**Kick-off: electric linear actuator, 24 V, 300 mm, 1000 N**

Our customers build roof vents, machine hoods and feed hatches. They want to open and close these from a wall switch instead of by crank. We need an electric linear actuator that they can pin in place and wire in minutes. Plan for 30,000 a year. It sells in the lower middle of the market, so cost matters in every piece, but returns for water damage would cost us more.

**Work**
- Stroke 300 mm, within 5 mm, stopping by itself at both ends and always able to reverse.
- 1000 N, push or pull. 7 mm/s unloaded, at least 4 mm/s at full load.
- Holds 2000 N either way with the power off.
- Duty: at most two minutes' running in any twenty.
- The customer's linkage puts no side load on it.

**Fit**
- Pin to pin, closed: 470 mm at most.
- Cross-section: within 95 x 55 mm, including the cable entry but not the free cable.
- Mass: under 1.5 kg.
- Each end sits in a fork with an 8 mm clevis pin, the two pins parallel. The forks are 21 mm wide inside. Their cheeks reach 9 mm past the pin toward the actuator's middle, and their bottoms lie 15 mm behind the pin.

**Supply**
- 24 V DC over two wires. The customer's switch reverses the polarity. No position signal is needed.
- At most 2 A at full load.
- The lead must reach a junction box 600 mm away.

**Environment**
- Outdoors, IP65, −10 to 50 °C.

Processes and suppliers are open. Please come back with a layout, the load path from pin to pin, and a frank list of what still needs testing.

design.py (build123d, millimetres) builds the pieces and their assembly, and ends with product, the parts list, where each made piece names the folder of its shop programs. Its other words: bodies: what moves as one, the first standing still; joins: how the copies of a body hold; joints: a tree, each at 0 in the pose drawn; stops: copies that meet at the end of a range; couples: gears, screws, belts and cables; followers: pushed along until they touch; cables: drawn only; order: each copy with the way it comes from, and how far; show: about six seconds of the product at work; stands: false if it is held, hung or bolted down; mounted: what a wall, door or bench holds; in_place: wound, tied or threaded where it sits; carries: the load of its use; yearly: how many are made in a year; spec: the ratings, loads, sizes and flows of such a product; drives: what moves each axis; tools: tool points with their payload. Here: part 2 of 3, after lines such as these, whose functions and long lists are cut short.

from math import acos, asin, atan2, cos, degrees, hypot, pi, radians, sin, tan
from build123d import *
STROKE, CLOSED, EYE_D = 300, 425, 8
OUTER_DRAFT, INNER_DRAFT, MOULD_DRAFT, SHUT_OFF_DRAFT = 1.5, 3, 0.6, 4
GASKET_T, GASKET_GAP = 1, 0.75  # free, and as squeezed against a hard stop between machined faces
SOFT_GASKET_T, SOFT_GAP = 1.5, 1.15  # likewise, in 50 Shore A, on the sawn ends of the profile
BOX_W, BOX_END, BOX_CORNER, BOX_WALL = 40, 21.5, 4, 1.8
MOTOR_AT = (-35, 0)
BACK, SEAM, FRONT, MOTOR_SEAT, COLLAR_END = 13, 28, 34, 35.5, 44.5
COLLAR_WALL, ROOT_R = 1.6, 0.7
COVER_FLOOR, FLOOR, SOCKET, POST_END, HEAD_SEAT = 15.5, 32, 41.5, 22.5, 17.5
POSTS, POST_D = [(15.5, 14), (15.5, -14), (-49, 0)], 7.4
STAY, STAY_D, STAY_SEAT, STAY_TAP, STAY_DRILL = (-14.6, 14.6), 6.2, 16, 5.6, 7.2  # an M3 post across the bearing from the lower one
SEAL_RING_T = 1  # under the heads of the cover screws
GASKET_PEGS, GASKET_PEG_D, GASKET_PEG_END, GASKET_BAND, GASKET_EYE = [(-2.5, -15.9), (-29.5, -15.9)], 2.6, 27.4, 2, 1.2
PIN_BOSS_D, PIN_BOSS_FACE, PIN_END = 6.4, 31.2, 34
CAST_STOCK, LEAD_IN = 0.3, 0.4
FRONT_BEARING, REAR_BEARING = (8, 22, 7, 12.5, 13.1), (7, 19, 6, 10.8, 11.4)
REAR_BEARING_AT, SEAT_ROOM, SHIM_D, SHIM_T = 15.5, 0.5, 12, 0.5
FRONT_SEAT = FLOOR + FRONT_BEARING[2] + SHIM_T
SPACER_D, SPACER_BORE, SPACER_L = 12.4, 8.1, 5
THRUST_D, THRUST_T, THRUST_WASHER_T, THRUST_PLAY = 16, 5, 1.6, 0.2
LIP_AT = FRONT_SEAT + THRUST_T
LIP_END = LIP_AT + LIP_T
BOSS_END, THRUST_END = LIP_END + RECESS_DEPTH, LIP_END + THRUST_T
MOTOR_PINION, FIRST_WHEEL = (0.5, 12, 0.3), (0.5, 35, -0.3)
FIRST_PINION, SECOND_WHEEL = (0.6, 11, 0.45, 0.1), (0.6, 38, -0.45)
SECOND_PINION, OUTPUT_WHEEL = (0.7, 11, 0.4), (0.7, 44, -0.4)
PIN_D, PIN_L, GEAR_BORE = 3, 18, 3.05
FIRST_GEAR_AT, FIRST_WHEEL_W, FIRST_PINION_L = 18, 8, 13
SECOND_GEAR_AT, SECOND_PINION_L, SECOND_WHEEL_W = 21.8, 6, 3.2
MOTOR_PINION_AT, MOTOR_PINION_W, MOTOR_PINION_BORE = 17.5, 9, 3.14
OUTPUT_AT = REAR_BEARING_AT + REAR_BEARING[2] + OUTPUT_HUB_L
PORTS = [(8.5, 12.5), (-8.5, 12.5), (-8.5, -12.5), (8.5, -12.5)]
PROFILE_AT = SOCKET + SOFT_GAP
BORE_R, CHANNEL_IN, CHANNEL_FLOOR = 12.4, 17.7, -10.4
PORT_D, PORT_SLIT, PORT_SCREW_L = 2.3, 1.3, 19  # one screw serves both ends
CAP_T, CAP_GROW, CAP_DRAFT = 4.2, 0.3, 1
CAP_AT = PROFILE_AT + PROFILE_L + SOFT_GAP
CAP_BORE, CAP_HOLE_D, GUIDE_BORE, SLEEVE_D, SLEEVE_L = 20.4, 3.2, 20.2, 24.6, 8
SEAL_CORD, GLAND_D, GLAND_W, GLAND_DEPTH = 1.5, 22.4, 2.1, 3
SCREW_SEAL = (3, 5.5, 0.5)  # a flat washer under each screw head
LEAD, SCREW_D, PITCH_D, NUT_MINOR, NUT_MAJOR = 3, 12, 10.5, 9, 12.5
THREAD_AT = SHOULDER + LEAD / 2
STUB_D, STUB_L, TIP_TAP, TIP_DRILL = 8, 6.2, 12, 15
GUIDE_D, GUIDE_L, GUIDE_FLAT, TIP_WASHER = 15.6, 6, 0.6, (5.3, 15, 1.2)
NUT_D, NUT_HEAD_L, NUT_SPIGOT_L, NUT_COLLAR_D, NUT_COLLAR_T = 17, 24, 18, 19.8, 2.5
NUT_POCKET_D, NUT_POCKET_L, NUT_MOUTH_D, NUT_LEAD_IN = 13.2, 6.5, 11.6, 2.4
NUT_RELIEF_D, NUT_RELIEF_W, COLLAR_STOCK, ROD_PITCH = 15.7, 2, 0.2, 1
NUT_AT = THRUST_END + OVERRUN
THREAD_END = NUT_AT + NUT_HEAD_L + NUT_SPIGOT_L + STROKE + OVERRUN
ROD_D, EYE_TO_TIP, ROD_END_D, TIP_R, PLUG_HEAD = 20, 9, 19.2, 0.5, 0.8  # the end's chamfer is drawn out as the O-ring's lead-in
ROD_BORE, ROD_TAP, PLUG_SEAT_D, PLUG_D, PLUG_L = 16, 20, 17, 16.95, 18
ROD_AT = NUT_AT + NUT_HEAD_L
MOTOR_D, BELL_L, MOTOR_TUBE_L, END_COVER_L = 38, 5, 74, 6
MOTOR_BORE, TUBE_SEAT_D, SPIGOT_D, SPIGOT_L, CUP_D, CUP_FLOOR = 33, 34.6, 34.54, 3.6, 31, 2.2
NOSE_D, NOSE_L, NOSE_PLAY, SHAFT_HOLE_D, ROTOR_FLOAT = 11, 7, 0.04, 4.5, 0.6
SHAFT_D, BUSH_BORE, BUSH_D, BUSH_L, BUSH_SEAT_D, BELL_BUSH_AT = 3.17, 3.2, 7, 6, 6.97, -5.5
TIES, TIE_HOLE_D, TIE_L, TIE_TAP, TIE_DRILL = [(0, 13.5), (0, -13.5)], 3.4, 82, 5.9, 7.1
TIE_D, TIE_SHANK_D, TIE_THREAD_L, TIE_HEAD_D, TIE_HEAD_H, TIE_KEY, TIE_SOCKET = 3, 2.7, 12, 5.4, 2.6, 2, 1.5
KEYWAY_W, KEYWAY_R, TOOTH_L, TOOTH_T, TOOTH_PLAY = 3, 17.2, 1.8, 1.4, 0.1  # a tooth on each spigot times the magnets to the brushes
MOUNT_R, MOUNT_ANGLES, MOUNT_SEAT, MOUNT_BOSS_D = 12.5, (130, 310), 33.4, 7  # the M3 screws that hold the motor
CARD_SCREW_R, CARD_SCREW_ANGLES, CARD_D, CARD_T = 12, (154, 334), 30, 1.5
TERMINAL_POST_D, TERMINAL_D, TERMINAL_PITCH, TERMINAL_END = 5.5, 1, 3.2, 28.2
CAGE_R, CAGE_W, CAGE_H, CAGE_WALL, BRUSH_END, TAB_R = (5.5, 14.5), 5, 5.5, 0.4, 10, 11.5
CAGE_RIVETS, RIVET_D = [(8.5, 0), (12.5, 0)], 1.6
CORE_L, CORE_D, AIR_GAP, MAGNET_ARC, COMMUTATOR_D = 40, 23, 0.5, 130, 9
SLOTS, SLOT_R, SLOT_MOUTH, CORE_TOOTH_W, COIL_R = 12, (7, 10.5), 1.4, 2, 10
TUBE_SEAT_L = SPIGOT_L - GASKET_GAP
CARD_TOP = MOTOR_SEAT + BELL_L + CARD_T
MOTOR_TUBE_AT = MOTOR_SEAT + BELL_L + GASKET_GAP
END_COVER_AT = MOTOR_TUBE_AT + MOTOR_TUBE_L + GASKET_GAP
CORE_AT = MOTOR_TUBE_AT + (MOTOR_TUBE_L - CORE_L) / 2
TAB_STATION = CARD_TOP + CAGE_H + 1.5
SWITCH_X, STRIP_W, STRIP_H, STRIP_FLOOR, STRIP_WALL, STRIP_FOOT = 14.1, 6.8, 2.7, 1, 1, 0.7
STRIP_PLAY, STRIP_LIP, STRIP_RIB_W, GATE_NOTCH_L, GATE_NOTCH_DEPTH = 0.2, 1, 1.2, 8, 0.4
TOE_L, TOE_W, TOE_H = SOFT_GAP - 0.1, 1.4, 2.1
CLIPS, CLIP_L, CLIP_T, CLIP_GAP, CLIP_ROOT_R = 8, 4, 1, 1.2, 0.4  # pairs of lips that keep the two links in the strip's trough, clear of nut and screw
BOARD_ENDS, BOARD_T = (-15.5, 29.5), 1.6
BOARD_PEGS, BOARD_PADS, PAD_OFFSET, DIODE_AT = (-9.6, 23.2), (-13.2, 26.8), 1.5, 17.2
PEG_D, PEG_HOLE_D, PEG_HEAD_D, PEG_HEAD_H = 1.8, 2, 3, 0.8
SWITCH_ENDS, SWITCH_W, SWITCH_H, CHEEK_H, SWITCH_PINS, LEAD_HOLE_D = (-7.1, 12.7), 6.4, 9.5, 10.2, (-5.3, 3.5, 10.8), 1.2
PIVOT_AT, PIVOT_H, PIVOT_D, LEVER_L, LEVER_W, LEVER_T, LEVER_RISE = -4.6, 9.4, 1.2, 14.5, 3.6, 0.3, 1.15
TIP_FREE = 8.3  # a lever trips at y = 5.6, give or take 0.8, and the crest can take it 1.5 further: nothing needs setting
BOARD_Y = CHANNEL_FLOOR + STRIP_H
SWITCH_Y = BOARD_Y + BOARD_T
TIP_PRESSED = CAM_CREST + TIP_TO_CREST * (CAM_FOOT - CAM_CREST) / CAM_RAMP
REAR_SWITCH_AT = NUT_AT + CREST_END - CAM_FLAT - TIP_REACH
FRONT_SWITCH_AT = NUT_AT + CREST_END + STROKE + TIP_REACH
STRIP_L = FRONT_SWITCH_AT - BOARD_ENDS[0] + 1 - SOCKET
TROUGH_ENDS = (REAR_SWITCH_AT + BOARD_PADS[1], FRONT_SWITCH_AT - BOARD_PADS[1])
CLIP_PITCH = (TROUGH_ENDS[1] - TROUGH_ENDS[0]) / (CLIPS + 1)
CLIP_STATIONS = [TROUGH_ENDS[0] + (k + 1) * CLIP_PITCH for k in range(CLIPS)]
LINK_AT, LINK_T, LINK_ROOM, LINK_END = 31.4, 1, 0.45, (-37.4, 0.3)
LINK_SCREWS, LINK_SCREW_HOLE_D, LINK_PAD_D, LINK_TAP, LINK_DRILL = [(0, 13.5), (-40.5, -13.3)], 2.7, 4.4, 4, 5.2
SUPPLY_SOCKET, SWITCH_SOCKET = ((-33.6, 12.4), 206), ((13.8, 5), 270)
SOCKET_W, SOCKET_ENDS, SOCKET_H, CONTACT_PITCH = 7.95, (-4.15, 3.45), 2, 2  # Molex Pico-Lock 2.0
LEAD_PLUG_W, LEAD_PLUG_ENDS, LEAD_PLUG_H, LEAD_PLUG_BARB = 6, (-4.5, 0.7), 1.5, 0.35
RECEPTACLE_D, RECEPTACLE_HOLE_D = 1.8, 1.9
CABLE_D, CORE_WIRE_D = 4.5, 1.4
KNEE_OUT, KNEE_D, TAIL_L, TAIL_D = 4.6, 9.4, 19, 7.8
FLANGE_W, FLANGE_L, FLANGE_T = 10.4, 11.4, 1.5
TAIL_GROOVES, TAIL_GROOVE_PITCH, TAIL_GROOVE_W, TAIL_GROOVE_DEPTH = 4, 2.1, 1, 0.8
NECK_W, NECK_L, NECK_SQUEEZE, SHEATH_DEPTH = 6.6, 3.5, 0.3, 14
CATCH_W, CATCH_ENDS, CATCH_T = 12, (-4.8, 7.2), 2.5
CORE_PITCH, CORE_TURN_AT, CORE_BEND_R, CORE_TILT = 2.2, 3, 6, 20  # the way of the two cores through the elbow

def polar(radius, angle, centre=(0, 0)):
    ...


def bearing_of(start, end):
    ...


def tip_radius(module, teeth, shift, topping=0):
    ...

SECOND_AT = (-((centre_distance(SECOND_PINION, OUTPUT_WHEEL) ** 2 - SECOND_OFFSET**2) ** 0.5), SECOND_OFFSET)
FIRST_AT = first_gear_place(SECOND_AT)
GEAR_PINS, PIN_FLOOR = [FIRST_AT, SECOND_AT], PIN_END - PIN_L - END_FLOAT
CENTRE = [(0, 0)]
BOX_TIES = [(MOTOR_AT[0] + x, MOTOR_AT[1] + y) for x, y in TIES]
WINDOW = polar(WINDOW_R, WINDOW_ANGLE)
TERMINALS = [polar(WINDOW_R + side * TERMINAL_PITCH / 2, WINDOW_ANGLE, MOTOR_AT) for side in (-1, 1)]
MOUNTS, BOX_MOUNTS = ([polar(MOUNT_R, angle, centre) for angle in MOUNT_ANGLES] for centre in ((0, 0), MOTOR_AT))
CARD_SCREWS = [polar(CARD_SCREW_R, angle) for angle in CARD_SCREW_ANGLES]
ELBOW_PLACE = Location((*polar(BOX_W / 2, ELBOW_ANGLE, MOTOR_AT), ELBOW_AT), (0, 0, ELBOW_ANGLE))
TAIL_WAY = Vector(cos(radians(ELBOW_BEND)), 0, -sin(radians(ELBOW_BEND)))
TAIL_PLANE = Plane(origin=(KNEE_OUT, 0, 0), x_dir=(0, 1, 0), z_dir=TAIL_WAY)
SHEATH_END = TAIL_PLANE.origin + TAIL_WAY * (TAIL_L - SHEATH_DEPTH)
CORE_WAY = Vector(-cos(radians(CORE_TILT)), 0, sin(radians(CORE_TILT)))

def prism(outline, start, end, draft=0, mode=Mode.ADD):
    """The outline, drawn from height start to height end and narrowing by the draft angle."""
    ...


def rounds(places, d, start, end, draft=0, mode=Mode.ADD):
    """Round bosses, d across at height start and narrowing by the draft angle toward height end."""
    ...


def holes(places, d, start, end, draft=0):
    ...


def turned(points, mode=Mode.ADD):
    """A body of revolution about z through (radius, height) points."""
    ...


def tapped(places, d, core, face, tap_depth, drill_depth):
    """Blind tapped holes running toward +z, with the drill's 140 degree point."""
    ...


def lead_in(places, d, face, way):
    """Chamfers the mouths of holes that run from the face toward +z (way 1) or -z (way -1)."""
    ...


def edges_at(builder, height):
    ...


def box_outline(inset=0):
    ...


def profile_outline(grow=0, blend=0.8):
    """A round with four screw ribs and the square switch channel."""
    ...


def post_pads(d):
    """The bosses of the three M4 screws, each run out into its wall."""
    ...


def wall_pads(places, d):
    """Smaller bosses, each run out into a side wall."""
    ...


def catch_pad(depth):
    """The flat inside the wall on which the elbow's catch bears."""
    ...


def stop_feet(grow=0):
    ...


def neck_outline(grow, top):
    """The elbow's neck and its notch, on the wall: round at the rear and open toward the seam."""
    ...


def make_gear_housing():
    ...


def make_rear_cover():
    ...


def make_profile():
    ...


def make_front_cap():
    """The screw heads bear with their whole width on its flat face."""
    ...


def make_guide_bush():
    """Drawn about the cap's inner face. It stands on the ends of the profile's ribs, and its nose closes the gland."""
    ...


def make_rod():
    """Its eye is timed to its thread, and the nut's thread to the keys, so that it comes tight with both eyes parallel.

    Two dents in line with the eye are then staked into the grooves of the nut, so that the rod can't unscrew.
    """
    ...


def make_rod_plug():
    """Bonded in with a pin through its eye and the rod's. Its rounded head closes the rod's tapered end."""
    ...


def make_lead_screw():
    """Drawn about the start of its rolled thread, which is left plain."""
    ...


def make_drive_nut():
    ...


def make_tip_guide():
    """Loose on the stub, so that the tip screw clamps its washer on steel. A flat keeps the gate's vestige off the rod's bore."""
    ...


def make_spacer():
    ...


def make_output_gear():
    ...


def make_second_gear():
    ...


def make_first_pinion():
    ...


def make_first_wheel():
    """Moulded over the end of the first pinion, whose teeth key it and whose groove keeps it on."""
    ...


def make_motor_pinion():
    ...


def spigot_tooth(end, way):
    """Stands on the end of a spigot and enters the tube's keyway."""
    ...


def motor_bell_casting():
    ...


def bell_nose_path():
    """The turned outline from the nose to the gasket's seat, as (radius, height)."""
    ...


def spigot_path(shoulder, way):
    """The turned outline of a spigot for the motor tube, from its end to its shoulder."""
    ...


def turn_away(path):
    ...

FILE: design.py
def make_motor_bell():
    with BuildPart() as bell:
        add(motor_bell_casting())
        turn_away(bell_nose_path())
        turn_away(spigot_path(BELL_L, 1))
        holes(CENTRE, BUSH_SEAT_D, BELL_BUSH_AT, CUP_FLOOR)
        holes(CARD_SCREWS, 2.5, 0, BELL_L)
        holes(MOUNTS, 3, 0, BELL_L)
    return bell.part


def motor_end_cover_casting():
    floor = END_COVER_L - CUP_FLOOR
    with BuildSketch() as bosses:
        for x, y in TIES:
            with Locations((x, y * 1.15)):
                SlotOverall(10.6, 6.6, rotation=90)
    with BuildPart() as room:
        rounds(CENTRE, CUP_D, -SPIGOT_L, floor, INNER_DRAFT)
        holes(CENTRE, NOSE_D + 0.5, floor, -SPIGOT_L, INNER_DRAFT)
        fillet(edges_at(room, floor), 0.8)
        prism(bosses.sketch, floor, -SPIGOT_L, INNER_DRAFT, Mode.SUBTRACT)
    with BuildPart() as casting:
        rounds(CENTRE, MOTOR_D, -CAST_STOCK, END_COVER_L, OUTER_DRAFT)
        fillet(edges_at(casting, END_COVER_L), 0.6)
        rounds(CENTRE, SPIGOT_D + 2 * CAST_STOCK + 0.2, 0, -SPIGOT_L, 2)
        add(room.part, mode=Mode.SUBTRACT)
        spigot_tooth(-SPIGOT_L, -1)
        holes(CENTRE, BUSH_D - 2 * CAST_STOCK, -SPIGOT_L, BUSH_L - SPIGOT_L - CAST_STOCK, INNER_DRAFT)
        holes(CENTRE, SHAFT_HOLE_D + 0.5, -SPIGOT_L, floor, 2)
    return casting.part


def make_motor_end_cover():
    with BuildPart() as cover:
        add(motor_end_cover_casting())
        turn_away(spigot_path(0, -1))
        holes(CENTRE, BUSH_SEAT_D, -SPIGOT_L, BUSH_L - SPIGOT_L)
        tapped(TIES, TIE_D, 2.5, -SPIGOT_L, TIE_TAP, TIE_DRILL)
        lead_in(TIES, TIE_D, -SPIGOT_L, 1)
    return cover.part


def make_motor_tube():
    """The keyway lies behind the middle of one magnet, so the tube fits either end first with the same pole there."""
    with BuildPart() as tube:
        rounds(CENTRE, MOTOR_D, 0, MOTOR_TUBE_L)
        holes(CENTRE, MOTOR_BORE, 0, MOTOR_TUBE_L)
        holes(CENTRE, TUBE_SEAT_D, 0, TUBE_SEAT_L)  # the spigots bottom in these seats and limit the gaskets' squeeze
        holes(CENTRE, TUBE_SEAT_D, MOTOR_TUBE_L, MOTOR_TUBE_L - TUBE_SEAT_L)
        Box(KEYWAY_R, KEYWAY_W, MOTOR_TUBE_L, align=(Align.MIN, Align.CENTER, Align.MIN), mode=Mode.SUBTRACT)
    return tube.part


def tie_screw_blank():
    with BuildPart() as blank:
        rounds(CENTRE, TIE_HEAD_D, 0, TIE_HEAD_H)
        rounds(CENTRE, TIE_SHANK_D, 0, -TIE_L)
        fillet(edges_at(blank, 0), 0.2)
        fillet(edges_at(blank, TIE_HEAD_H), 0.6)
    return blank.part


def make_tie_screw():
    with BuildSketch() as socket:
        RegularPolygon(TIE_KEY / 2, 6, major_radius=False)
    with BuildPart() as screw:
        add(tie_screw_blank())
        prism(socket.sketch, TIE_HEAD_H - TIE_SOCKET, TIE_HEAD_H, mode=Mode.SUBTRACT)
        rounds(CENTRE, TIE_D, -TIE_L, TIE_THREAD_L - TIE_L)
    return screw.part


# Gaskets, drawn at their free thickness about their middle plane


def gasket(outline, thickness):
    with BuildPart() as sheet:
        prism(outline, -thickness / 2, thickness / 2)
    return sheet.part


def make_motor_gasket():
    with BuildSketch() as outline:
        Circle(MOTOR_D / 2)
        Circle(TUBE_SEAT_D / 2, mode=Mode.SUBTRACT)
    return gasket(outline.sketch, GASKET_T)


def make_seam_gasket():
    """Six eyes, over the housing's four posts and two pegs, keep it on the rim."""
    eyes = [(POSTS, POST_D + 0.1), ([STAY], STAY_D + 0.3), (GASKET_PEGS, GASKET_PEG_D + 0.1)]
    with BuildSketch() as opening:
        add(box_outline(0.1 + GASKET_BAND))
        for places, d in eyes:
            add(post_pads(d + 2 * GASKET_EYE) if places is POSTS else wall_pads(places, d + 2 * GASKET_EYE), mode=Mode.SUBTRACT)
    with BuildSketch() as outline:
        add(box_outline(0.1))
        add(opening.sketch, mode=Mode.SUBTRACT)
        for places, d in eyes:
            with Locations(*places):
                Circle(d / 2, mode=Mode.SUBTRACT)
    return gasket(outline.sketch, GASKET_T)


def make_profile_gasket():
    """A band that runs outside the screws and the stop feet, which place it."""
    with BuildSketch() as opening:
        Circle(BORE_R)
        Rectangle(CHANNEL_IN + STRIP_FOOT - 0.1, -2 * CHANNEL_FLOOR, align=(Align.MIN, Align.CENTER))
        add(stop_feet(0.1))
        with Locations(*PORTS):
            Circle(CAP_HOLE_D / 2 - 0.1)
    with BuildSketch() as outline:
        add(profile_outline(CAP_GROW / 2))
        add(opening.sketch, mode=Mode.SUBTRACT)
    return gasket(outline.sketch, SOFT_GASKET_T)


# Limit switches (x runs along the strip, z up from its underside)


def strip_pegs():
    rear, front = REAR_SWITCH_AT - SOCKET, FRONT_SWITCH_AT - SOCKET
    return [(rear + u, 0) for u in BOARD_PEGS] + [(front - u, 0) for u in BOARD_PEGS]


def clip_outlines(length, width):
    with BuildSketch() as outlines:
        with Locations(*[(station - SOCKET, 0) for station in CLIP_STATIONS]):
            Rectangle(length, width)
    return outlines.sketch


def clip_windows():
    """Openings in the strip's floor, through which the mould forms the undersides of the lips. Their ends lean, as its halves shut there."""
    with BuildPart() as flanks:
        prism(clip_outlines(2 * CLIP_L, STRIP_W - 2 * STRIP_WALL + 0.1), STRIP_H, 0, -MOULD_DRAFT)
    with BuildPart() as windows:
        prism(clip_outlines(CLIP_L, STRIP_W), STRIP_H, 0, -SHUT_OFF_DRAFT)
        add(flanks.part, mode=Mode.INTERSECT)
        fillet(edges_at(windows, STRIP_H).filter_by(Axis.X), CLIP_ROOT_R)
    return windows.part


def switch_strip_moulding(peg_top):
    half, inner = STRIP_W / 2, STRIP_W / 2 - STRIP_WALL
    with BuildSketch() as lips:  # each link is pressed through the gap between them
        add(clip_outlines(CLIP_L, STRIP_W - 0.1))
        add(clip_outlines(CLIP_L, CLIP_GAP), mode=Mode.SUBTRACT)
    with BuildSketch(Plane.YZ) as section:
        Polygon((0, 0), (half + STRIP_FOOT, 0), (half + STRIP_FOOT, STRIP_FLOOR), (half, STRIP_FLOOR), (half - 0.05, STRIP_H), (inner + 0.05, STRIP_H),
                (inner, STRIP_FLOOR), (0, STRIP_FLOOR), align=None)
        mirror(about=Plane.YZ)
        fillet(section.vertices().filter_by(lambda v: abs(abs(v.X) - inner) < 1e-4), 0.3)
    with BuildPart() as strip:
        extrude(section.sketch, amount=STRIP_L, dir=(1, 0, 0))
        flanks = strip.faces().sort_by(Axis.X)[-1].edges().filter_by(lambda e: abs(e.center().Y) > half - STRIP_PLAY and e.center().Z > STRIP_PLAY)
        chamfer(flanks, LEAD_IN)  # the profile's grooves slide on over this end
        with Locations((0, STRIP_WALL / 2 - half, 0)):  # a toe, caught behind the profile's rib, places the strip and leaves it free to grow
            Box(TOE_L, STRIP_WALL / 2 + TOE_W, TOE_H, align=(Align.MIN, Align.MAX, Align.MIN))
        with Locations((STRIP_L / 2, half + STRIP_FOOT - GATE_NOTCH_DEPTH, 0)):  # a notch in one foot keeps the gate's vestige off the profile
            Box(GATE_NOTCH_L, STRIP_FOOT, STRIP_FLOOR, align=(Align.CENTER, Align.MIN, Align.MIN), mode=Mode.SUBTRACT)
        rounds(strip_pegs(), PEG_D, STRIP_FLOOR, peg_top, MOULD_DRAFT)
        prism(clip_outlines(CLIP_L, STRIP_W - STRIP_WALL), STRIP_H, STRIP_FLOOR, -SHUT_OFF_DRAFT)  # the window leaves the lips' rounded roots of this
        add(clip_windows(), mode=Mode.SUBTRACT)
        prism(lips.sketch, STRIP_H, STRIP_H + CLIP_T, SHUT_OFF_DRAFT)
    return strip.part


def make_switch_strip():
    with BuildPart() as strip:
        add(switch_strip_moulding(STRIP_H + BOARD_T))
        rounds(strip_pegs(), PEG_HEAD_D, STRIP_H + BOARD_T, STRIP_H + BOARD_T + PEG_HEAD_H, 25)  # heat-staked over the boards
    return strip.part


def make_switch_board():
    with BuildPart() as board:
        with Locations((BOARD_ENDS[0], 0, 0)):
            Box(BOARD_ENDS[1] - BOARD_ENDS[0], STRIP_W, BOARD_T, align=(Align.MIN, Align.CENTER, Align.MIN))
        holes([(u, 0) for u in BOARD_PEGS], PEG_HOLE_D, 0, BOARD_T)
        holes([(u, 0) for u in SWITCH_PINS] + [(u, side * PAD_OFFSET) for u in BOARD_PADS for side in (-1, 1)], LEAD_HOLE_D, 0, BOARD_T)
    return board.part


# Link board


def link_outline():
    """As it lies in the housing: round the motor's nose, the gears and the posts."""
    turning = [(MOTOR_AT, NOSE_D / 2), (FIRST_AT, tip_radius(*FIRST_PINION)), ((0, 0), SPACER_D / 2)]
    with BuildSketch() as outline:
        add(box_outline(BOX_WALL + ROOT_R))
        with Locations(LINK_END):
            Rectangle(2 * BOX_W, BOX_W, align=(Align.MIN, Align.MAX), mode=Mode.SUBTRACT)
        Polygon(MOTOR_AT, (0, 0), (0, 4.2), (FIRST_AT[0], 8.5), (MOTOR_AT[0], 2.5), align=None, mode=Mode.SUBTRACT)
        for place, radius in turning:
            with Locations(place):
                Circle(radius + LINK_ROOM, mode=Mode.SUBTRACT)
        add([post_pads(POST_D + 0.5 + 2 * LINK_ROOM), wall_pads([STAY], STAY_D + 0.7 + 2 * LINK_ROOM), catch_pad(NECK_L + 0.2 + LINK_ROOM)], mode=Mode.SUBTRACT)
    return outline.sketch


def make_link_board():
    """Drawn turned over about x: its top, with the sockets, faces the rear."""
    with BuildPart() as board:
        prism(link_outline().mirror(Plane.XZ), 0, LINK_T)
        holes([(x, -y) for x, y in LINK_SCREWS], LINK_SCREW_HOLE_D, 0, LINK_T)
        holes([(x, -y) for x, y in TERMINALS], RECEPTACLE_HOLE_D, 0, LINK_T)
    return board.part


# Cable entry


def core_path(side, reach):
    """The way of one core, from inside the sheath, round the knee, to reach beyond the turn. The two lie one behind the other."""
    across = [Vector(way.Z, 0, -way.X) for way in (-TAIL_WAY, CORE_WAY)]
    shift, turn = side * CORE_PITCH / 2, TAIL_PLANE.origin + TAIL_WAY * CORE_TURN_AT
    with BuildLine() as path:
        FilletPolyline(SHEATH_END + TAIL_WAY + across[0] * shift, turn + (across[0] + across[1]) * shift / (1 + across[0].dot(across[1])),
                       turn + CORE_WAY * reach + across[1] * shift, radius=CORE_BEND_R + shift)
    return path.wire()


def cable_end(beyond=60):
    """What the elbow is moulded over: the sheath in its tail and the two cores, which all run on out of the mould."""
    with BuildPart() as end:
        with Locations(TAIL_PLANE.offset(TAIL_L - SHEATH_DEPTH)):
            Cylinder(CABLE_D / 2, SHEATH_DEPTH + beyond, align=(Align.CENTER, Align.CENTER, Align.MIN))
        for side in (-1, 1):
            path = core_path(side, beyond)
            with BuildSketch(Plane(origin=path @ 0, z_dir=path % 0)) as section:
                Circle(CORE_WIRE_D / 2)
            sweep(section.sketch, path)
    return end.part


def make_cable_elbow():
    last_groove = TAIL_L - 1.3
    with BuildPart() as tail:
        rounds(CENTRE, KNEE_D - 0.1, 0, TAIL_L, degrees(atan2((KNEE_D - TAIL_D) / 2, TAIL_L)))
        fillet(edges_at(tail, TAIL_L), 0.6)
        for top in (last_groove - k * TAIL_GROOVE_PITCH for k in range(TAIL_GROOVES)):
            with BuildPart(mode=Mode.SUBTRACT):
                rounds(CENTRE, KNEE_D + 1, top - TAIL_GROOVE_W, top)
                holes(CENTRE, KNEE_D - (KNEE_D - TAIL_D) * top / TAIL_L - 2 * TAIL_GROOVE_DEPTH, 0, TAIL_L)
                Box(2 * KNEE_D, 1.6, 3 * TAIL_L, mode=Mode.SUBTRACT)
                Box(1.6, 2 * KNEE_D, 3 * TAIL_L, mode=Mode.SUBTRACT)
    with BuildSketch(Plane.YZ) as flange:
        with Locations((0, (FLANGE_L - FLANGE_W) / 2)):
            RectangleRounded(FLANGE_W, FLANGE_L, 3.5)
    with BuildSketch(Plane.YZ.offset(-NECK_L)) as catch:  # bears inside the walls of both cover and housing
        with Locations((0, CATCH_ENDS[0])):
            RectangleRounded(CATCH_W, CATCH_ENDS[1] - CATCH_ENDS[0], 3, align=(Align.CENTER, Align.MIN))
    with BuildPart() as elbow:
        extrude(flange.sketch, amount=FLANGE_T)
        extrude(neck_outline(NECK_SQUEEZE, SEAM + NECK_SQUEEZE / 2), amount=NECK_L, dir=(-1, 0, 0))
        extrude(catch.sketch, amount=-CATCH_T)
        with Locations(Plane.YZ.offset(FLANGE_T)):
            Cylinder(KNEE_D / 2 - 0.05, KNEE_OUT - FLANGE_T, align=(Align.CENTER, Align.CENTER, Align.MIN))
        with Locations((KNEE_OUT, 0, 0)):
            Sphere(KNEE_D / 2)
        add(TAIL_PLANE.location * tail.part)
        add(cable_end(), mode=Mode.SUBTRACT)
    return elbow.part


# Bought parts


def pan_screw(d, length, head_d, head_h, point=None):
    """A cross-recessed pan head screw; a tapping screw has a long point."""
    lead, tip = (point, 0.3) if point else (0.12 * d, 0.38 * d)
    with BuildSketch(Plane.XZ) as section:
        with BuildLine():
            Polyline((0.29 * head_d, head_h), (0, head_h), (0, -length), (tip, -length), (d / 2, lead - length), (d / 2, 0), (head_d / 2, 0), (head_d / 2, 0.45 * head_h))
            TangentArc((head_d / 2, 0.45 * head_h), (0.29 * head_d, head_h), tangent=(0, 1))
        make_face()
    with BuildSketch(Plane.XZ) as wing:
        Polygon((-0.27 * head_d, head_h), (-0.08 * head_d, 0.3 * head_h), (0.08 * head_d, 0.3 * head_h), (0.27 * head_d, head_h), align=None)
    with BuildPart() as screw:
        revolve(section.sketch, Axis.Z)
        for angle in (0, 90):
            extrude(wing.sketch.rotate(Axis.Z, angle), amount=0.06 * head_d, both=True, mode=Mode.SUBTRACT)
    return screw.part


def ring(bore, d, width, edge=0):
    with BuildPart() as part:
        rounds(CENTRE, d, 0, width)
        if edge:
            chamfer(part.edges().filter_by(GeomType.CIRCLE), edge)
        if bore:
            holes(CENTRE, bore, 0, width)
    return part.part


def make_lock_nut():
    with BuildSketch() as hexagon:
        RegularPolygon(5, 6, major_radius=False)
    with BuildPart() as nut:
        extrude(hexagon.sketch, amount=7)
        turned([(3, 0), (5, 0), (5.8, 0.62), (5.8, 4.58), (5, 5.2), (4.7, 5.2), (4.7, 6.3), (4, 7), (3, 7)], Mode.INTERSECT)
    return nut.part


def button_screw(d, length, head_d, head_h, key):
    with BuildSketch() as socket:
        RegularPolygon(key / 2, 6, major_radius=False)
    with BuildPart() as screw:
        turned([(0, -length), (0.38 * d, -length), (d / 2, 0.12 * d - length), (d / 2, 0), (head_d / 2, 0), (head_d / 2, 0.15 * head_h),
                (0.456 * head_d, 0.4 * head_h), (0.21 * head_d, head_h), (0, head_h)])
        prism(socket.sketch, 0.35 * head_h, head_h, mode=Mode.SUBTRACT)
    return screw.part


def o_ring(bore, cord):
    with BuildPart() as seal:
        Torus((bore + cord) / 2, cord / 2)
    return seal.part


def make_magnet():
    with BuildSketch(Plane.XZ) as section:
        with Locations((CORE_D / 2 + AIR_GAP, 0)):
            Rectangle(MOTOR_BORE / 2 - 0.05 - CORE_D / 2 - AIR_GAP, CORE_L, align=Align.MIN)
    with BuildPart() as magnet:
        revolve(section.sketch.rotate(Axis.Z, -MAGNET_ARC / 2), Axis.Z, MAGNET_ARC)
    return magnet.part


def armature_slots(outer):
    """The rooms between the core's parallel teeth, out to the radius outer."""
    with BuildSketch() as slots:
        Circle(outer)
        Circle(SLOT_R[0], mode=Mode.SUBTRACT)
        with PolarLocations(0, SLOTS, 180 / SLOTS):
            Rectangle(CORE_D / 2, CORE_TOOTH_W, align=(Align.MIN, Align.CENTER), mode=Mode.SUBTRACT)
    return slots.sketch


def make_armature():
    """Shaft, thrust collars and core, at their stations. The heads of the teeth keep the coils in their slots."""
    with BuildSketch() as core:
        Circle(CORE_D / 2)
        add(armature_slots(SLOT_R[1]), mode=Mode.SUBTRACT)
        with PolarLocations(CORE_D / 2, SLOTS):
            Rectangle(2 * (CORE_D / 2 - COIL_R), SLOT_MOUTH, mode=Mode.SUBTRACT)
    with BuildPart() as armature:
        rounds(CENTRE, SHAFT_D, MOTOR_PINION_AT, END_COVER_AT + BUSH_L - SPIGOT_L)
        chamfer(armature.edges().filter_by(GeomType.CIRCLE), 0.3)
        prism(core.sketch, CORE_AT, CORE_AT + CORE_L)
        for face, way in ((MOTOR_SEAT + BELL_BUSH_AT + BUSH_L, 1), (END_COVER_AT - SPIGOT_L, -1)):
            rounds(CENTRE, 6, face + way * ROTOR_FLOAT / 2, face + way * 3)
    return armature.part


def make_winding():
    """The commutator and the coils of the armature, at their stations."""
    start, end, bar, shaft = MOTOR_SEAT + BELL_L + 1, CORE_AT + CORE_L, COMMUTATOR_D / 2, SHAFT_D / 2
    with BuildPart() as winding:
        turned([(shaft, start), (bar, start), (bar, start + 9), (6, start + 9), (6, start + 10.5), (4, start + 11), (8, CORE_AT - 4.5), (COIL_R, CORE_AT - 2.5),
                (COIL_R, CORE_AT), (shaft, CORE_AT)])
        turned([(shaft, end), (COIL_R, end), (COIL_R, end + 3), (8, end + 6), (shaft, end + 7)])
        prism(armature_slots(COIL_R), CORE_AT, end)
    return winding.part


def make_motor_terminal():
    """At its stations. It is moulded into the brush card, where its collar holds it."""
    with BuildPart() as pin:
        rounds(CENTRE, TERMINAL_D, TERMINAL_END, TAB_STATION + 1)
        chamfer(edges_at(pin, TERMINAL_END), 0.2)
        rounds(CENTRE, TERMINAL_D + 0.5, MOTOR_SEAT, MOTOR_SEAT + 1)
    return pin.part


def make_brush_card():
    with BuildPart() as card:
        rounds(CENTRE, CARD_D, 0, CARD_T)
        holes(CENTRE, COMMUTATOR_D + 2, 0, CARD_T)
        holes(TIES, 4, 0, CARD_T)
        holes(CARD_SCREWS, 2.8, 0, CARD_T)
        holes([(side * x, y) for x, y in CAGE_RIVETS for side in (1, -1)], RIVET_D, 0, CARD_T)
        rounds([WINDOW], TERMINAL_POST_D, 0, FLOOR - MOTOR_SEAT - BELL_L)  # carries the two terminals through the bell and the housing
        with Locations(*[(x - MOTOR_AT[0], y - MOTOR_AT[1], -MOTOR_SEAT - BELL_L) for x, y in TERMINALS]):
            add(make_motor_terminal(), mode=Mode.SUBTRACT)
        rounds([polar(11, angle) for angle in (35, 60)], 4, CARD_T, CARD_T + 6)  # suppression capacitors
    return card.part


def make_brush_cage():
    """Drawn about the motor's axis, on the card's face, as is the brush."""
    length, inward = CAGE_R[1] - CAGE_R[0], (Align.MIN, Align.CENTER, Align.CENTER)
    with BuildPart() as cage:
        with Locations((CAGE_R[0], 0, CAGE_H / 2)):
            Box(length, CAGE_W, CAGE_H, align=inward)
            Box(length - CAGE_WALL, CAGE_W - 2 * CAGE_WALL, CAGE_H - 2 * CAGE_WALL, align=inward, mode=Mode.SUBTRACT)
        with Locations((TAB_R, 0, CAGE_H)):
            Box(2.4, CAGE_WALL, 2.8, align=(Align.CENTER, Align.CENTER, Align.MIN))  # solder tab
        rounds(CAGE_RIVETS, RIVET_D, 0, -CARD_T)
        rounds(CAGE_RIVETS, RIVET_D + 1, -CARD_T, -CARD_T - CAGE_WALL)
    return cage.part


def make_carbon_brush():
    slack = 2 * CAGE_WALL + 0.1
    with BuildPart() as brush:
        with Locations((0, 0, CAGE_H / 2)):
            Box(BRUSH_END, CAGE_W - slack, CAGE_H - slack, align=(Align.MIN, Align.CENTER, Align.CENTER))
        holes(CENTRE, COMMUTATOR_D, 0, CAGE_H)
    return brush.part


def make_motor_socket():
    """A sprung receptacle for one motor terminal, which enters from under the board."""
    bore, r = TERMINAL_D / 2, RECEPTACLE_D / 2
    with BuildPart() as receptacle:
        turned([(bore + 0.3, -0.4), (r, -0.4), (r, LINK_T), (r + 0.3, LINK_T), (r + 0.3, LINK_T + 0.4), (r, LINK_T + 0.4), (r, 3.6), (bore, 3.6), (bore, 0)])
    return receptacle.part


def plug_body(play=0):
    """Drawn about its socket, whose mouth faces -y. A latch on each side holds it, and one cut corner keys it."""
    half, (back, nose) = LEAD_PLUG_W / 2 + play, LEAD_PLUG_ENDS
    latch = [(half, -1.6 - play), (half + LEAD_PLUG_BARB, -1.6 - play), (half + LEAD_PLUG_BARB, -1.2), (half, 0)]
    with BuildSketch() as outline:
        Polygon((half, back), *latch, (half, nose), (-half, nose), *[(-x, y) for x, y in latch[::-1]], (-half, back), align=None)
    with BuildPart() as plug:
        prism(outline.sketch, (SOCKET_H - LEAD_PLUG_H) / 2, (SOCKET_H + LEAD_PLUG_H) / 2 + play)
        with Locations((LEAD_PLUG_W / 2 - 0.5 + play, back, SOCKET_H / 2 + 0.3 + play)):
            Box(1.5, nose - back, 1, align=Align.MIN, mode=Mode.SUBTRACT)
    return plug.part


def make_lead_socket():
    with BuildPart() as socket:
        with Locations((0, SOCKET_ENDS[0], 0)):
            Box(SOCKET_W, SOCKET_ENDS[1] - SOCKET_ENDS[0], SOCKET_H, align=(Align.CENTER, Align.MIN, Align.MIN))
        add(plug_body(0.03), mode=Mode.SUBTRACT)
    return socket.part


def make_limit_switch():
    with BuildPart() as switch:
        with Locations((SWITCH_ENDS[0], 0, 0)):
            Box(SWITCH_ENDS[1] - SWITCH_ENDS[0], SWITCH_W, SWITCH_H, align=(Align.MIN, Align.CENTER, Align.MIN))
        with Locations((PIVOT_AT, 0, SWITCH_H)):  # two cheeks carry the lever
            Box(2 * (PIVOT_AT - SWITCH_ENDS[0]), SWITCH_W, CHEEK_H - SWITCH_H, align=(Align.CENTER, Align.CENTER, Align.MIN))
            Box(LEVER_L, LEVER_W + 0.2, CHEEK_H, align=(Align.CENTER, Align.CENTER, Align.MIN), mode=Mode.SUBTRACT)
        rounds([(u, 0) for u in SWITCH_PINS], 0.9, 0, -BOARD_T - 1)
        with Locations((PIVOT_AT, 0, PIVOT_H)):
            Cylinder(PIVOT_D / 2 + 0.03, LEVER_W + 1.6, rotation=(90, 0, 0), mode=Mode.SUBTRACT)
    return switch.part


def make_switch_lever():
    """Drawn level, about its pivot."""
    with BuildPart() as lever:
        Cylinder(PIVOT_D / 2, LEVER_W + 1.4, rotation=(90, 0, 0))
        Box(LEVER_T, LEVER_W, LEVER_RISE, align=(Align.CENTER, Align.CENTER, Align.MIN))
        with Locations((0, 0, LEVER_RISE)):
            Box(LEVER_L, LEVER_W, LEVER_T, align=(Align.MIN, Align.CENTER, Align.MAX))
    return lever.part


def make_switch_diode():
    """In an SMB case, which stands on its two tabs between the switch and a peg."""
    with BuildPart() as diode:
        Box(5.4, 2, 1.2, align=(Align.CENTER, Align.CENTER, Align.MIN))
        with Locations((0, 0, 0.1)):
            Box(4.4, 3.6, 2.2, align=(Align.CENTER, Align.CENTER, Align.MIN))
    return diode.part


def lever_angle(tip):
    """How far a lever is raised when its tip stands at this y."""
    return degrees(asin((tip - SWITCH_Y - PIVOT_H) / hypot(LEVER_L, LEVER_RISE)) - atan2(LEVER_RISE, LEVER_L))


def make_rubber_band():
    with BuildSketch() as loop:
        RegularPolygon(CABLE_D * 1.68, 3, rotation=90)
        fillet(loop.vertices(), CABLE_D / 2)
    with BuildSketch() as section:
        add(offset(loop.sketch, 0.8, mode=Mode.PRIVATE))
        add(loop.sketch, mode=Mode.SUBTRACT)
    with BuildPart() as band:
        extrude(section.sketch, amount=2, both=True)
    return band.part


def meshed(phase, gear, place, mate, mate_place):
    """The angle at which a gear's mate stands so that their teeth interlock."""
    line = bearing_of(place, mate_place)
    return line + 180 + 180 / mate[1] - (phase - line) * gear[1] / mate[1]


FRAME = Location((0, 0, BOX_W / 2), (90, 0, 0))

LEVER_FREE, LEVER_PRESSED, LEVER_DOWN = (lever_angle(tip) for tip in (TIP_FREE, TIP_PRESSED, SWITCH_Y + SWITCH_H + LEVER_T))
BAND_AT = (95.5, -28, 4.6)


def at(station, place=(0, 0), turn=0):
    return FRAME * Location((*place, station), (0, 0, turn))


def rearward(station, place=(0, 0)):
    """For screws and nuts whose heads face the rear."""
    return at(station, place) * Rot(180, 0, 0)


def on_link(place, mouth):
    """A socket's frame on the link board, in the actuator's."""
    return Plane(origin=(*place, LINK_AT - LINK_T), x_dir=(*polar(1, mouth - 90), 0), z_dir=(0, 0, -1)).location


def on_strip(station, height, way=1):
    return FRAME * Plane(origin=(SWITCH_X, height, station), x_dir=(0, 0, way), z_dir=(0, 1, 0)).location


if __name__ == "__main__":
    second_turn = meshed(0, OUTPUT_WHEEL, (0, 0), SECOND_PINION, SECOND_AT)
    first_turn = meshed(second_turn, SECOND_WHEEL, SECOND_AT, FIRST_PINION, FIRST_AT)
    motor_turn = meshed(first_turn, FIRST_WHEEL, FIRST_AT, MOTOR_PINION, MOTOR_AT)
    switches = [(REAR_SWITCH_AT, 1), (FRONT_SWITCH_AT, -1)]
    bush, magnet = ring(BUSH_BORE, BUSH_D, BUSH_L, 0.3), make_magnet()
    cage, brush, brush_spring = make_brush_cage(), make_carbon_brush(), ring(2.8, 3.4, CAGE_R[1] - CAGE_WALL - BRUSH_END)
    gear_pin, spacer = ring(0, PIN_D, PIN_L, 0.3), make_spacer()
    motor_gasket, profile_gasket = make_motor_gasket(), make_profile_gasket()
    board, switch, lever, diode = make_switch_board(), make_limit_switch(), make_switch_lever(), make_switch_diode()
    sealing_ring, screw_seal = ring(4.2, 7.9, SEAL_RING_T), ring(*SCREW_SEAL)
    motor_screw, link_screw = button_screw(3, 6, 5.7, 1.65, 2), pan_screw(2.5, 4, 5, 2.1)
    housing_washer = ring(FRONT_BEARING[0] + THRUST_PLAY, THRUST_D, THRUST_WASHER_T)
    shaft_washer = Pos(0, 0, THRUST_WASHER_T) * ring(FRONT_BEARING[0], THRUST_D - THRUST_PLAY, THRUST_T - THRUST_WASHER_T)  # with the balls and their cage
    terminal, receptacle = make_motor_terminal(), make_motor_socket()
    socket, plug = make_lead_socket(), plug_body()
    port_screw = pan_screw(2.9, PORT_SCREW_L, 5.5, 2.4, 2.3)
    cover_screw, tie_screw, card_screw = pan_screw(4, 12, 8, 3.1), make_tie_screw(), pan_screw(2.5, 6, 5, 2.1)
    assembly = Compound(children=[
        at(0) * make_gear_housing(),  # Gear housing-1
        at(0) * make_rear_cover(),  # Rear cover-1
        at(SEAM + GASKET_GAP / 2) * make_seam_gasket(),  # Seam gasket-1
        *[rearward(HEAD_SEAT, place) * sealing_ring for place in POSTS],  # Sealing ring
        *[rearward(HEAD_SEAT - SEAL_RING_T, place) * cover_screw for place in POSTS],  # Cover screw
        rearward(STAY_SEAT, STAY) * ring(3.7, 5.9, SEAL_RING_T),  # Small sealing ring-1
        rearward(STAY_SEAT - SEAL_RING_T, STAY) * button_screw(3, 12, 5.7, 1.65, 2),  # Stay screw-1
        FRAME * ELBOW_PLACE * make_cable_elbow(),  # Cable elbow-1
        at(PROFILE_AT) * make_profile(),  # Profile-1
        *[at(face - SOFT_GAP / 2) * profile_gasket for face in (PROFILE_AT, CAP_AT)],  # Profile gasket
        *[rearward(FLOOR + 2.6, place) * port_screw for place in PORTS],  # Profile screw
        at(CAP_AT) * make_front_cap(),  # Front cap-1
        at(CAP_AT) * make_guide_bush(),  # Guide bush-1
        at(CAP_AT + GLAND_DEPTH - GLAND_W / 2) * o_ring(ROD_D, SEAL_CORD),  # Rod seal-1
        *[at(CAP_AT + CAP_T, place) * screw_seal for place in PORTS],  # Screw seal
        *[at(CAP_AT + CAP_T + SCREW_SEAL[2], place) * port_screw for place in PORTS],  # Cap screw
        at(ROD_AT) * make_rod(),  # Rod-1
        at(CLOSED + EYE_TO_TIP - PLUG_L) * make_rod_plug(),  # Rod plug-1
        at(NUT_AT) * make_drive_nut(),  # Drive nut-1
        at(THREAD_AT) * make_lead_screw(),  # Lead screw-1
        at(THREAD_END) * make_tip_guide(),  # Tip guide-1
        at(THREAD_END + STUB_L) * ring(*TIP_WASHER),  # Tip washer-1
        at(THREAD_END + STUB_L + TIP_WASHER[2]) * pan_screw(5, 12, 9.5, 3.7),  # Tip screw-1
        *[at(station) * spacer for station in (FLOOR - SPACER_L, THRUST_END)],  # Spacer
        at(FRONT_SEAT - SHIM_T) * ring(SPACER_BORE, SHIM_D, SHIM_T),  # Bearing shim-1
        *[place * housing_washer for place in (rearward(LIP_AT), at(LIP_END))],  # Thrust bearing housing washer
        *[place * shaft_washer for place in (rearward(LIP_AT), at(LIP_END))],  # Thrust bearing shaft washer
        at(FLOOR) * ring(FRONT_BEARING[0], FRONT_BEARING[3], FRONT_BEARING[2]),  # Front bearing inner ring-1
        at(FLOOR) * ring(FRONT_BEARING[4], FRONT_BEARING[1], FRONT_BEARING[2], 0.3),  # Front bearing outer ring-1
        at(REAR_BEARING_AT) * ring(REAR_BEARING[0], REAR_BEARING[3], REAR_BEARING[2]),  # Rear bearing inner ring-1
        at(REAR_BEARING_AT) * ring(REAR_BEARING[4], REAR_BEARING[1], REAR_BEARING[2], 0.3),  # Rear bearing outer ring-1
        rearward(REAR_BEARING_AT) * make_lock_nut(),  # Lock nut-1
        at(OUTPUT_AT) * make_output_gear(),  # Output gear-1
        at(SECOND_GEAR_AT, SECOND_AT, second_turn) * make_second_gear(),  # Second gear-1
        at(FIRST_GEAR_AT, FIRST_AT, first_turn) * make_first_pinion(),  # First pinion-1
        at(FIRST_GEAR_AT, FIRST_AT, first_turn) * make_first_wheel(),  # First wheel-1
        *[at(PIN_END - PIN_L, place) * gear_pin for place in GEAR_PINS],  # Gear pin
        at(MOTOR_PINION_AT, MOTOR_AT, motor_turn) * make_motor_pinion(),  # Motor pinion-1
        at(MOTOR_SEAT + GASKET_GAP / 2, MOTOR_AT) * motor_gasket,  # Bell gasket-1
        at(MOTOR_SEAT, MOTOR_AT) * make_motor_bell(),  # Motor bell-1
        at(MOTOR_TUBE_AT, MOTOR_AT) * make_motor_tube(),  # Motor tube-1
        at(END_COVER_AT, MOTOR_AT) * make_motor_end_cover(),  # Motor end cover-1
        *[at(face - GASKET_GAP / 2, MOTOR_AT) * motor_gasket for face in (MOTOR_TUBE_AT, END_COVER_AT)],  # Motor gasket
        *[at(station, MOTOR_AT) * bush for station in (MOTOR_SEAT + BELL_BUSH_AT, END_COVER_AT - SPIGOT_L)],  # Motor bush
        *[at(CORE_AT, MOTOR_AT, turn) * magnet for turn in (0, 180)],  # Motor magnet
        at(0, MOTOR_AT) * make_armature(),  # Motor armature-1
        at(0, MOTOR_AT) * make_winding(),  # Motor winding-1
        at(MOTOR_SEAT + BELL_L, MOTOR_AT) * make_brush_card(),  # Brush card-1
        *[at(CARD_TOP, MOTOR_AT, turn) * cage for turn in (0, 180)],  # Brush cage
        *[at(CARD_TOP, MOTOR_AT, turn) * brush for turn in (0, 180)],  # Carbon brush
        *[at(CARD_TOP, MOTOR_AT, turn) * Location((BRUSH_END, 0, CAGE_H / 2), (0, 90, 0)) * brush_spring for turn in (0, 180)],  # Brush spring
        *[at(CARD_TOP, MOTOR_AT) * Pos(*place) * card_screw for place in CARD_SCREWS],  # Card screw
        *[at(0, place) * terminal for place in TERMINALS],  # Motor terminal
        *[rearward(MOTOR_SEAT, place) * tie_screw for place in BOX_TIES],  # Tie screw
        *[rearward(MOUNT_SEAT, place) * motor_screw for place in BOX_MOUNTS],  # Motor screw
        rearward(LINK_AT) * make_link_board(),  # Link board-1
        *[rearward(LINK_AT - LINK_T, place) * link_screw for place in LINK_SCREWS],  # Link screw
        *[rearward(LINK_AT, place) * receptacle for place in TERMINALS],  # Motor socket
        *[FRAME * on_link(*place) * socket for place in (SUPPLY_SOCKET, SWITCH_SOCKET)],  # Lead socket
        *[FRAME * on_link(*place) * plug for place in (SUPPLY_SOCKET, SWITCH_SOCKET)],  # Lead plug
        on_strip(SOCKET, CHANNEL_FLOOR) * make_switch_strip(),  # Switch strip-1
        *[on_strip(station, BOARD_Y, way) * board for station, way in switches],  # Switch board
        *[on_strip(station, SWITCH_Y, way) * switch for station, way in switches],  # Limit switch
        *[on_strip(station, SWITCH_Y, way) * Pos(DIODE_AT, 0, 0) * diode for station, way in switches],  # Switch diode
        on_strip(REAR_SWITCH_AT, SWITCH_Y) * Location((PIVOT_AT, 0, PIVOT_H), (0, -LEVER_PRESSED, 0)) * lever,  # Switch lever-1
        on_strip(FRONT_SWITCH_AT, SWITCH_Y, -1) * Location((PIVOT_AT, 0, PIVOT_H), (0, -LEVER_FREE, 0)) * lever,  # Switch lever-2
        Location(BAND_AT, (90, 0, 0)) * make_rubber_band(),  # Rubber band-1
    ])


def spot(x, y, station):
    """A point of the actuator's frame in the product's."""
    return [x, -station, BOX_W / 2 + y]


def on_elbow(point):
    return spot(*(ELBOW_PLACE * Pos(point)).position)


def cable(d, finish, points):
    ways = [Vector(points[min(k + 1, len(points) - 1)]) - Vector(points[max(k - 1, 0)]) for k in range(len(points))]
    return {"d": d, "finish": finish, "through": [["body", list(point), list(way.normalized())] for point, way in zip(points, ways)]}


def copies(name, count):
    return [f"{name}-{k + 1}" for k in range(count)]


def made(folder, material, finish, **more):
    return {"folder": folder, "material": material, "finish": finish, **more}


def bought(name, material, finish, grams, **more):
    return {"bought": name, "material": material, "finish": finish, "grams": grams, **more}


def thread(male, d, pitch, start, end):
    return {"male": male, "d": d, "pitch": pitch, "from": [0, 0, start], "to": [0, 0, end]}


def put(names, way, travel, **more):
    return {"put": [names] if isinstance(names, str) else names, "from": way, "travel": travel, **more}


def plug_in(name, socket):
    x, y = polar(1, socket[1])
    return put(name, [x, 0, y], LEAD_PLUG_ENDS[1] - SOCKET_ENDS[0] + 0.2)


def shaft(name, place):
    return {"name": name, "type": "hinge", "on": "body", "moves": name, "at": spot(*place, SEAM), "axis": AHEAD}


AHEAD, BEHIND, UP = [0, -1, 0], [0, 1, 0], [0, 0, 1]
SILVER_PAINT, GREY_PAINT = "#c9cac7 paint", "#adaeaa paint"
ARMATURE = "wound armature for a 38 mm brushed DC motor, 24 V 19 W, 45 mN m at 4000 rpm"
BRUSH_GEAR = "brush card 30 mm, 24 V 5 A, with two sprung carbon brushes, capacitors and two terminal pins"
MICROSWITCH = "subminiature microswitch SPDT 5 A 30 V DC, hinge lever, PCB terminals"

THRUST_BEARING = "thrust ball bearing F8-16M, 8 x 16 x 5, 3.9 kN dynamic and 3.5 kN static"

# The inner leads: two cores from the elbow, two leads from the rear switch, two links along the strip and two in the motor
LEAD_Y, TROUGH_Y = BOARD_Y - CORE_WIRE_D / 2, CHANNEL_FLOOR + STRIP_FLOOR + 0.75
LINE_X, RETURN_X = SWITCH_X + PAD_OFFSET, SWITCH_X - PAD_OFFSET
LINK_BOW = CORE_WIRE_D + 0.1


def contact(socket, side):
    """Where a lead leaves its plug, and which way."""
    return (on_link(*socket) * Pos(side * CONTACT_PITCH / 2, LEAD_PLUG_ENDS[0], SOCKET_H / 2)).position, Vector(polar(1, socket[1]))


def along(curve, count):
    return [spot(*(curve @ (k / count))) for k in range(count + 1)]


def supply_core(side, pulls, toward):
    """From the sheath through the elbow, and on in one bow to a contact of the supply plug."""
    reach = (KNEE_OUT + CORE_TURN_AT * TAIL_WAY.X + side * CORE_PITCH / 2 * CORE_WAY.Z + NECK_L + CATCH_T) / -CORE_WAY.X
    moulded, (end, way) = ELBOW_PLACE * core_path(side, reach), contact(SUPPLY_SOCKET, side)
    return along(moulded, 12) + along(Bezier(moulded @ 1, moulded @ 1 + moulded % 1 * pulls[0], toward, end + way * pulls[1], end), 10)[1:]


def switch_lead(pole, x):
    """From the switch plug, through the housing's window, to a pad of the rear switch board."""
    start, way = contact(SWITCH_SOCKET, pole)
    end = Vector(x, SWITCH_Y + CORE_WIRE_D / 2, REAR_SWITCH_AT + BOARD_PADS[0])
    return along(Bezier(start, start + way * 4.5, (start.X + 2.2, -7.4, FLOOR + 2), (start.X + 1.6, end.Y + 0.8, SOCKET), end), 16)


def brush_lead(terminal, *places):
    """From a terminal round the commutator to a cage's tab; places: (radius, bearing) about the motor's axis."""
    return [spot(*place, TAB_STATION) for place in (terminal, *(polar(*place, MOTOR_AT) for place in places))]


END_BRIDGE = [spot(x, BOARD_Y - 0.4, FRONT_SWITCH_AT - BOARD_PADS[0]) for x in (LINE_X, RETURN_X)]


def link_lead(start_x, end_x, lift):
    """From board to board through the clips, with slack bows between them for the strip's growth in the heat.

    The two links cross after the first clip, as the front board is turned round so that the diodes are opposed.
    """
    (start, end), (first, *others), half = TROUGH_ENDS, CLIP_STATIONS, CLIP_PITCH / 2
    points = [(start_x, LEAD_Y, start), (start_x, TROUGH_Y, start + half), (start_x, TROUGH_Y, first), (SWITCH_X, TROUGH_Y + lift, first + half)]
    for station in others:
        points += [(end_x, TROUGH_Y, station), (end_x, TROUGH_Y + (LINK_BOW if station < others[-1] else 0), station + half)]
    return [spot(*p) for p in (*points, (end_x, LEAD_Y, end))]


# The 700 mm supply cable, coiled beside the actuator, and its two stripped cores
SUPPLY = [on_elbow(SHEATH_END + TAIL_WAY * reach) for reach in (0, SHEATH_DEPTH / 2, SHEATH_DEPTH)] + [
    (-61.5, 0.5, 47.8), (-59.5, 9.5, 49), (-53.5, 19, 47), (-43, 30.5, 41.5), (-29.5, 40.5, 33.5), (-10, 46, 25), (16, 42.5, 17), (41, 30, 11), (61, 14, 6), (76, 2, 2.3),
    (88, -12, 2.3), (93, -28, 3.2), (89, -45, 2.3), (76, -58, 2.3), (58, -62, 2.3), (43, -51, 2.3), (38, -33, 2.3), (44.5, -15, 3), (59, -4, 5), (77, -2, 7),
    (92, -12, 5.5), (98, -28, 3.2), (96, -46, 2.3), (86, -61, 2.3), (68, -67.5, 4), (50, -63, 6.5), (38, -49, 7), (35, -30, 7), (43.5, -12, 8), (59, -5, 10),
    (76, -7.5, 11.5), (90, -16, 8.6), (95.5, -28, 7.1), (99.5, -45, 6.5), (100, -60, 4), (97.5, -80, 2.3)]
RED_END = [(96.8, -80, 2.6), (94, -89, 2), (87, -101, 1.5), (74, -121, 1)]
BLACK_END = [(98.2, -80, 2), (96.5, -92, 1.5), (94, -104, 1.5), (85, -124, 1)]
BARE_ENDS = [[RED_END[-1], (72, -126, 1)], [BLACK_END[-1], (83, -129, 1)]]

product = {
    "name": "Electric linear actuator, 24 V, 300 mm, 1000 N",
    "yearly": 30000,
    "pieces": {
        "Gear housing": made("gear_housing", "aluminium A380", GREY_PAINT),
        "Rear cover": made("rear_cover", "aluminium A380", GREY_PAINT),
        "Seam gasket": made("seam_gasket", "rubber NBR", "#666562 rubber"),
        "Cable elbow": made("cable_elbow", "TPE", "black rubber"),
        "Profile": made("profile", "aluminium 6063-T6", "aluminium"),
        "Profile gasket": made("profile_gasket", "rubber NBR", "black rubber"),
        "Front cap": made("front_cap", "PA6-GF30", "black plastic"),
        "Guide bush": made("guide_bush", "acetal (POM)", "black plastic"),
        "Rod": made("rod", "aluminium 6063-T6", "aluminium", set=True, threads=[thread(False, NUT_D, ROD_PITCH, 0, ROD_TAP)]),
        "Rod plug": made("rod_plug", "aluminium 6061-T6", "aluminium"),
        "Drive nut": made("drive_nut", "acetal (POM)", "white plastic", threads=[
            thread(True, NUT_D, ROD_PITCH, NUT_HEAD_L + NUT_RELIEF_W, NUT_HEAD_L + NUT_SPIGOT_L), thread(False, SCREW_D, LEAD, NUT_POCKET_L, NUT_HEAD_L + NUT_SPIGOT_L)]),
        "Lead screw": made("lead_screw", "steel C45", "blackened steel", threads=[thread(True, SCREW_D, LEAD, 0, THREAD_END - THREAD_AT)]),
        "Tip guide": made("tip_guide", "acetal (POM)", "white plastic"),
        "Spacer": made("spacer", "sintered steel", "steel"),
        "Output gear": made("output_gear", "sintered steel", "steel"),
        "Second gear": made("second_gear", "sintered steel", "steel"),
        "First pinion": made("first_pinion", "case-hardening steel 16MnCr5", "steel"),
        "First wheel": made("first_wheel", "acetal (POM)", "white plastic"),
        "Motor pinion": made("motor_pinion", "brass C360", "brass"),
        "Bell gasket": made("motor_gasket", "rubber NBR", "#b9b9b5 rubber"),
        "Motor bell": made("motor_bell", "aluminium A380", SILVER_PAINT),
        "Motor tube": made("motor_tube", "mild steel S235", SILVER_PAINT),
        "Motor end cover": made("motor_end_cover", "aluminium A380", SILVER_PAINT),
        "Tie screw": made("tie_screw", "bolt steel 23MnB4", "zinc steel", threads=[thread(True, TIE_D, 0.5, TIE_THREAD_L - TIE_L, -TIE_L)]),
        "Motor gasket": made("motor_gasket", "rubber NBR", "#96301f rubber"),
        "Switch strip": made("switch_strip", "ABS", "#e6e3da plastic", set=True),
        "Switch board": made("switch_board", "FR4", "#7a3f22 plastic"),
        "Link board": made("link_board", "FR4", "green plastic"),
        "Motor armature": bought(ARMATURE, "electrical steel M400-50A", "steel", 95),
        "Motor winding": bought(ARMATURE, "copper", "copper", 30),
        "Motor magnet": bought("ferrite arc magnet for a 38 mm brushed DC motor", "ferrite", "dark grey plastic", 27),
        "Brush card": bought(BRUSH_GEAR, "bakelite", "#4a3526 plastic", 2),
        "Brush cage": bought(BRUSH_GEAR, "brass C260", "brass", 0.7),
        "Carbon brush": bought(BRUSH_GEAR, "copper graphite", "dark grey plastic", 0.4),
        "Brush spring": bought(BRUSH_GEAR, "spring steel", "steel", 0.1),  # 8 mm free, 1.5 N fitted
        "Motor terminal": bought(BRUSH_GEAR, "brass C260", "tin", 0.15),
        "Motor bush": bought("oil-filled sintered bronze bush 3.2 x 7 x 6", "sintered bronze", "bronze", 1.2),
        "Limit switch": bought(MICROSWITCH, "PBT-GF30", "black plastic", 1.6),
        "Switch lever": bought(MICROSWITCH, "stainless spring steel 301", "stainless steel", 0.15),
        "Switch diode": bought("Schottky diode 5 A 100 V, SMB", "FR4", "black plastic", 0.1),
        "Gear pin": bought(f"hardened dowel pin ISO 8734 {PIN_D} x {PIN_L}", "bearing steel 100Cr6", "steel", 1),
        "Thrust bearing housing washer": bought(THRUST_BEARING, "bearing steel 100Cr6", "steel", 1.6),
        "Thrust bearing shaft washer": bought(THRUST_BEARING, "bearing steel 100Cr6", "steel", 2.4),
        "Bearing shim": bought("shim washer 8 x 12 x 0.5", "steel DC01", "steel", 0.25),  # keeps the thrust bearing off the 608's outer ring
        "Tip washer": bought("large washer ISO 7093 5.3 x 15 x 1.2", "steel DC01", "zinc steel", 1.4),
        "Sealing ring": bought("sealing ring DIN 7603 A 4 x 8 x 1", "aluminium 1050-H14", "aluminium", 0.1),
        "Small sealing ring": bought("sealing ring DIN 7603 A 3.5 x 6 x 1", "aluminium 1050-H14", "aluminium", 0.05),
        "Screw seal": bought("fibre sealing washer 3 x 5.5 x 0.5", "vulcanised fibre", "black plastic", 0.01),
        "Motor socket": bought("solder-in pin receptacle for a 1 mm pin, 8 A", "brass C260", "tin", 0.06),
        "Lead socket": bought("Molex Pico-Lock 2.0 board socket, 2 poles, 6.5 A", "PA6-GF30", "black plastic", 0.2),
        "Lead plug": bought("Molex Pico-Lock 2.0 latching plug with crimp contacts, 2 poles, 6.5 A", "PA6", "black plastic", 0.1),
        "Rubber band": bought("rubber band", "rubber NR", "#dcc794 rubber", 0.2),
        "Front bearing inner ring": {"bought": "BEARING 608"},
        "Front bearing outer ring": {"bought": "BEARING 608"},
        "Rear bearing inner ring": {"bought": "BEARING 607"},
        "Rear bearing outer ring": {"bought": "BEARING 607"},
        "Rod seal": {"bought": "ORING 20x1.5", "material": "rubber NBR"},
        "Lock nut": {"bought": "ISO7040 M6"},
        # The thread-locker on the machine screws and the tie screws is left out
        "Stay screw": {"bought": "ISO7380 M3x12"},
        "Cover screw": {"bought": "ISO7045 M4x12"},
        "Motor screw": {"bought": "ISO7380 M3x6"},
        "Link screw": {"bought": "ISO7045 M2.5x4"},
        "Card screw": {"bought": "ISO7045 M2.5x6"},
        "Tip screw": {"bought": "ISO7045 M5x12"},
        "Profile screw": {"bought": f"TAPPING 2.9x{PORT_SCREW_L}", "finish": "stainless steel"},
        "Cap screw": {"bought": f"TAPPING 2.9x{PORT_SCREW_L}", "finish": "stainless steel"},
    },
    "bodies": {
        "body": ["Gear housing-1"],
        "rod": ["Rod-1", "Rod plug-1", "Drive nut-1"],
        "screw": ["Lead screw-1", "Tip guide-1", "Tip washer-1", "Tip screw-1", *copies("Spacer", 2), "Front bearing inner ring-1", "Rear bearing inner ring-1", "Output gear-1", "Lock nut-1",
                  "Bearing shim-1", *copies("Thrust bearing shaft washer", 2)],
        "second gear": ["Second gear-1"],
        "first gear": ["First pinion-1", "First wheel-1"],
        "rotor": ["Motor armature-1", "Motor winding-1", "Motor pinion-1"],
        "rear lever": ["Switch lever-1"],
        "front lever": ["Switch lever-2"],
    },
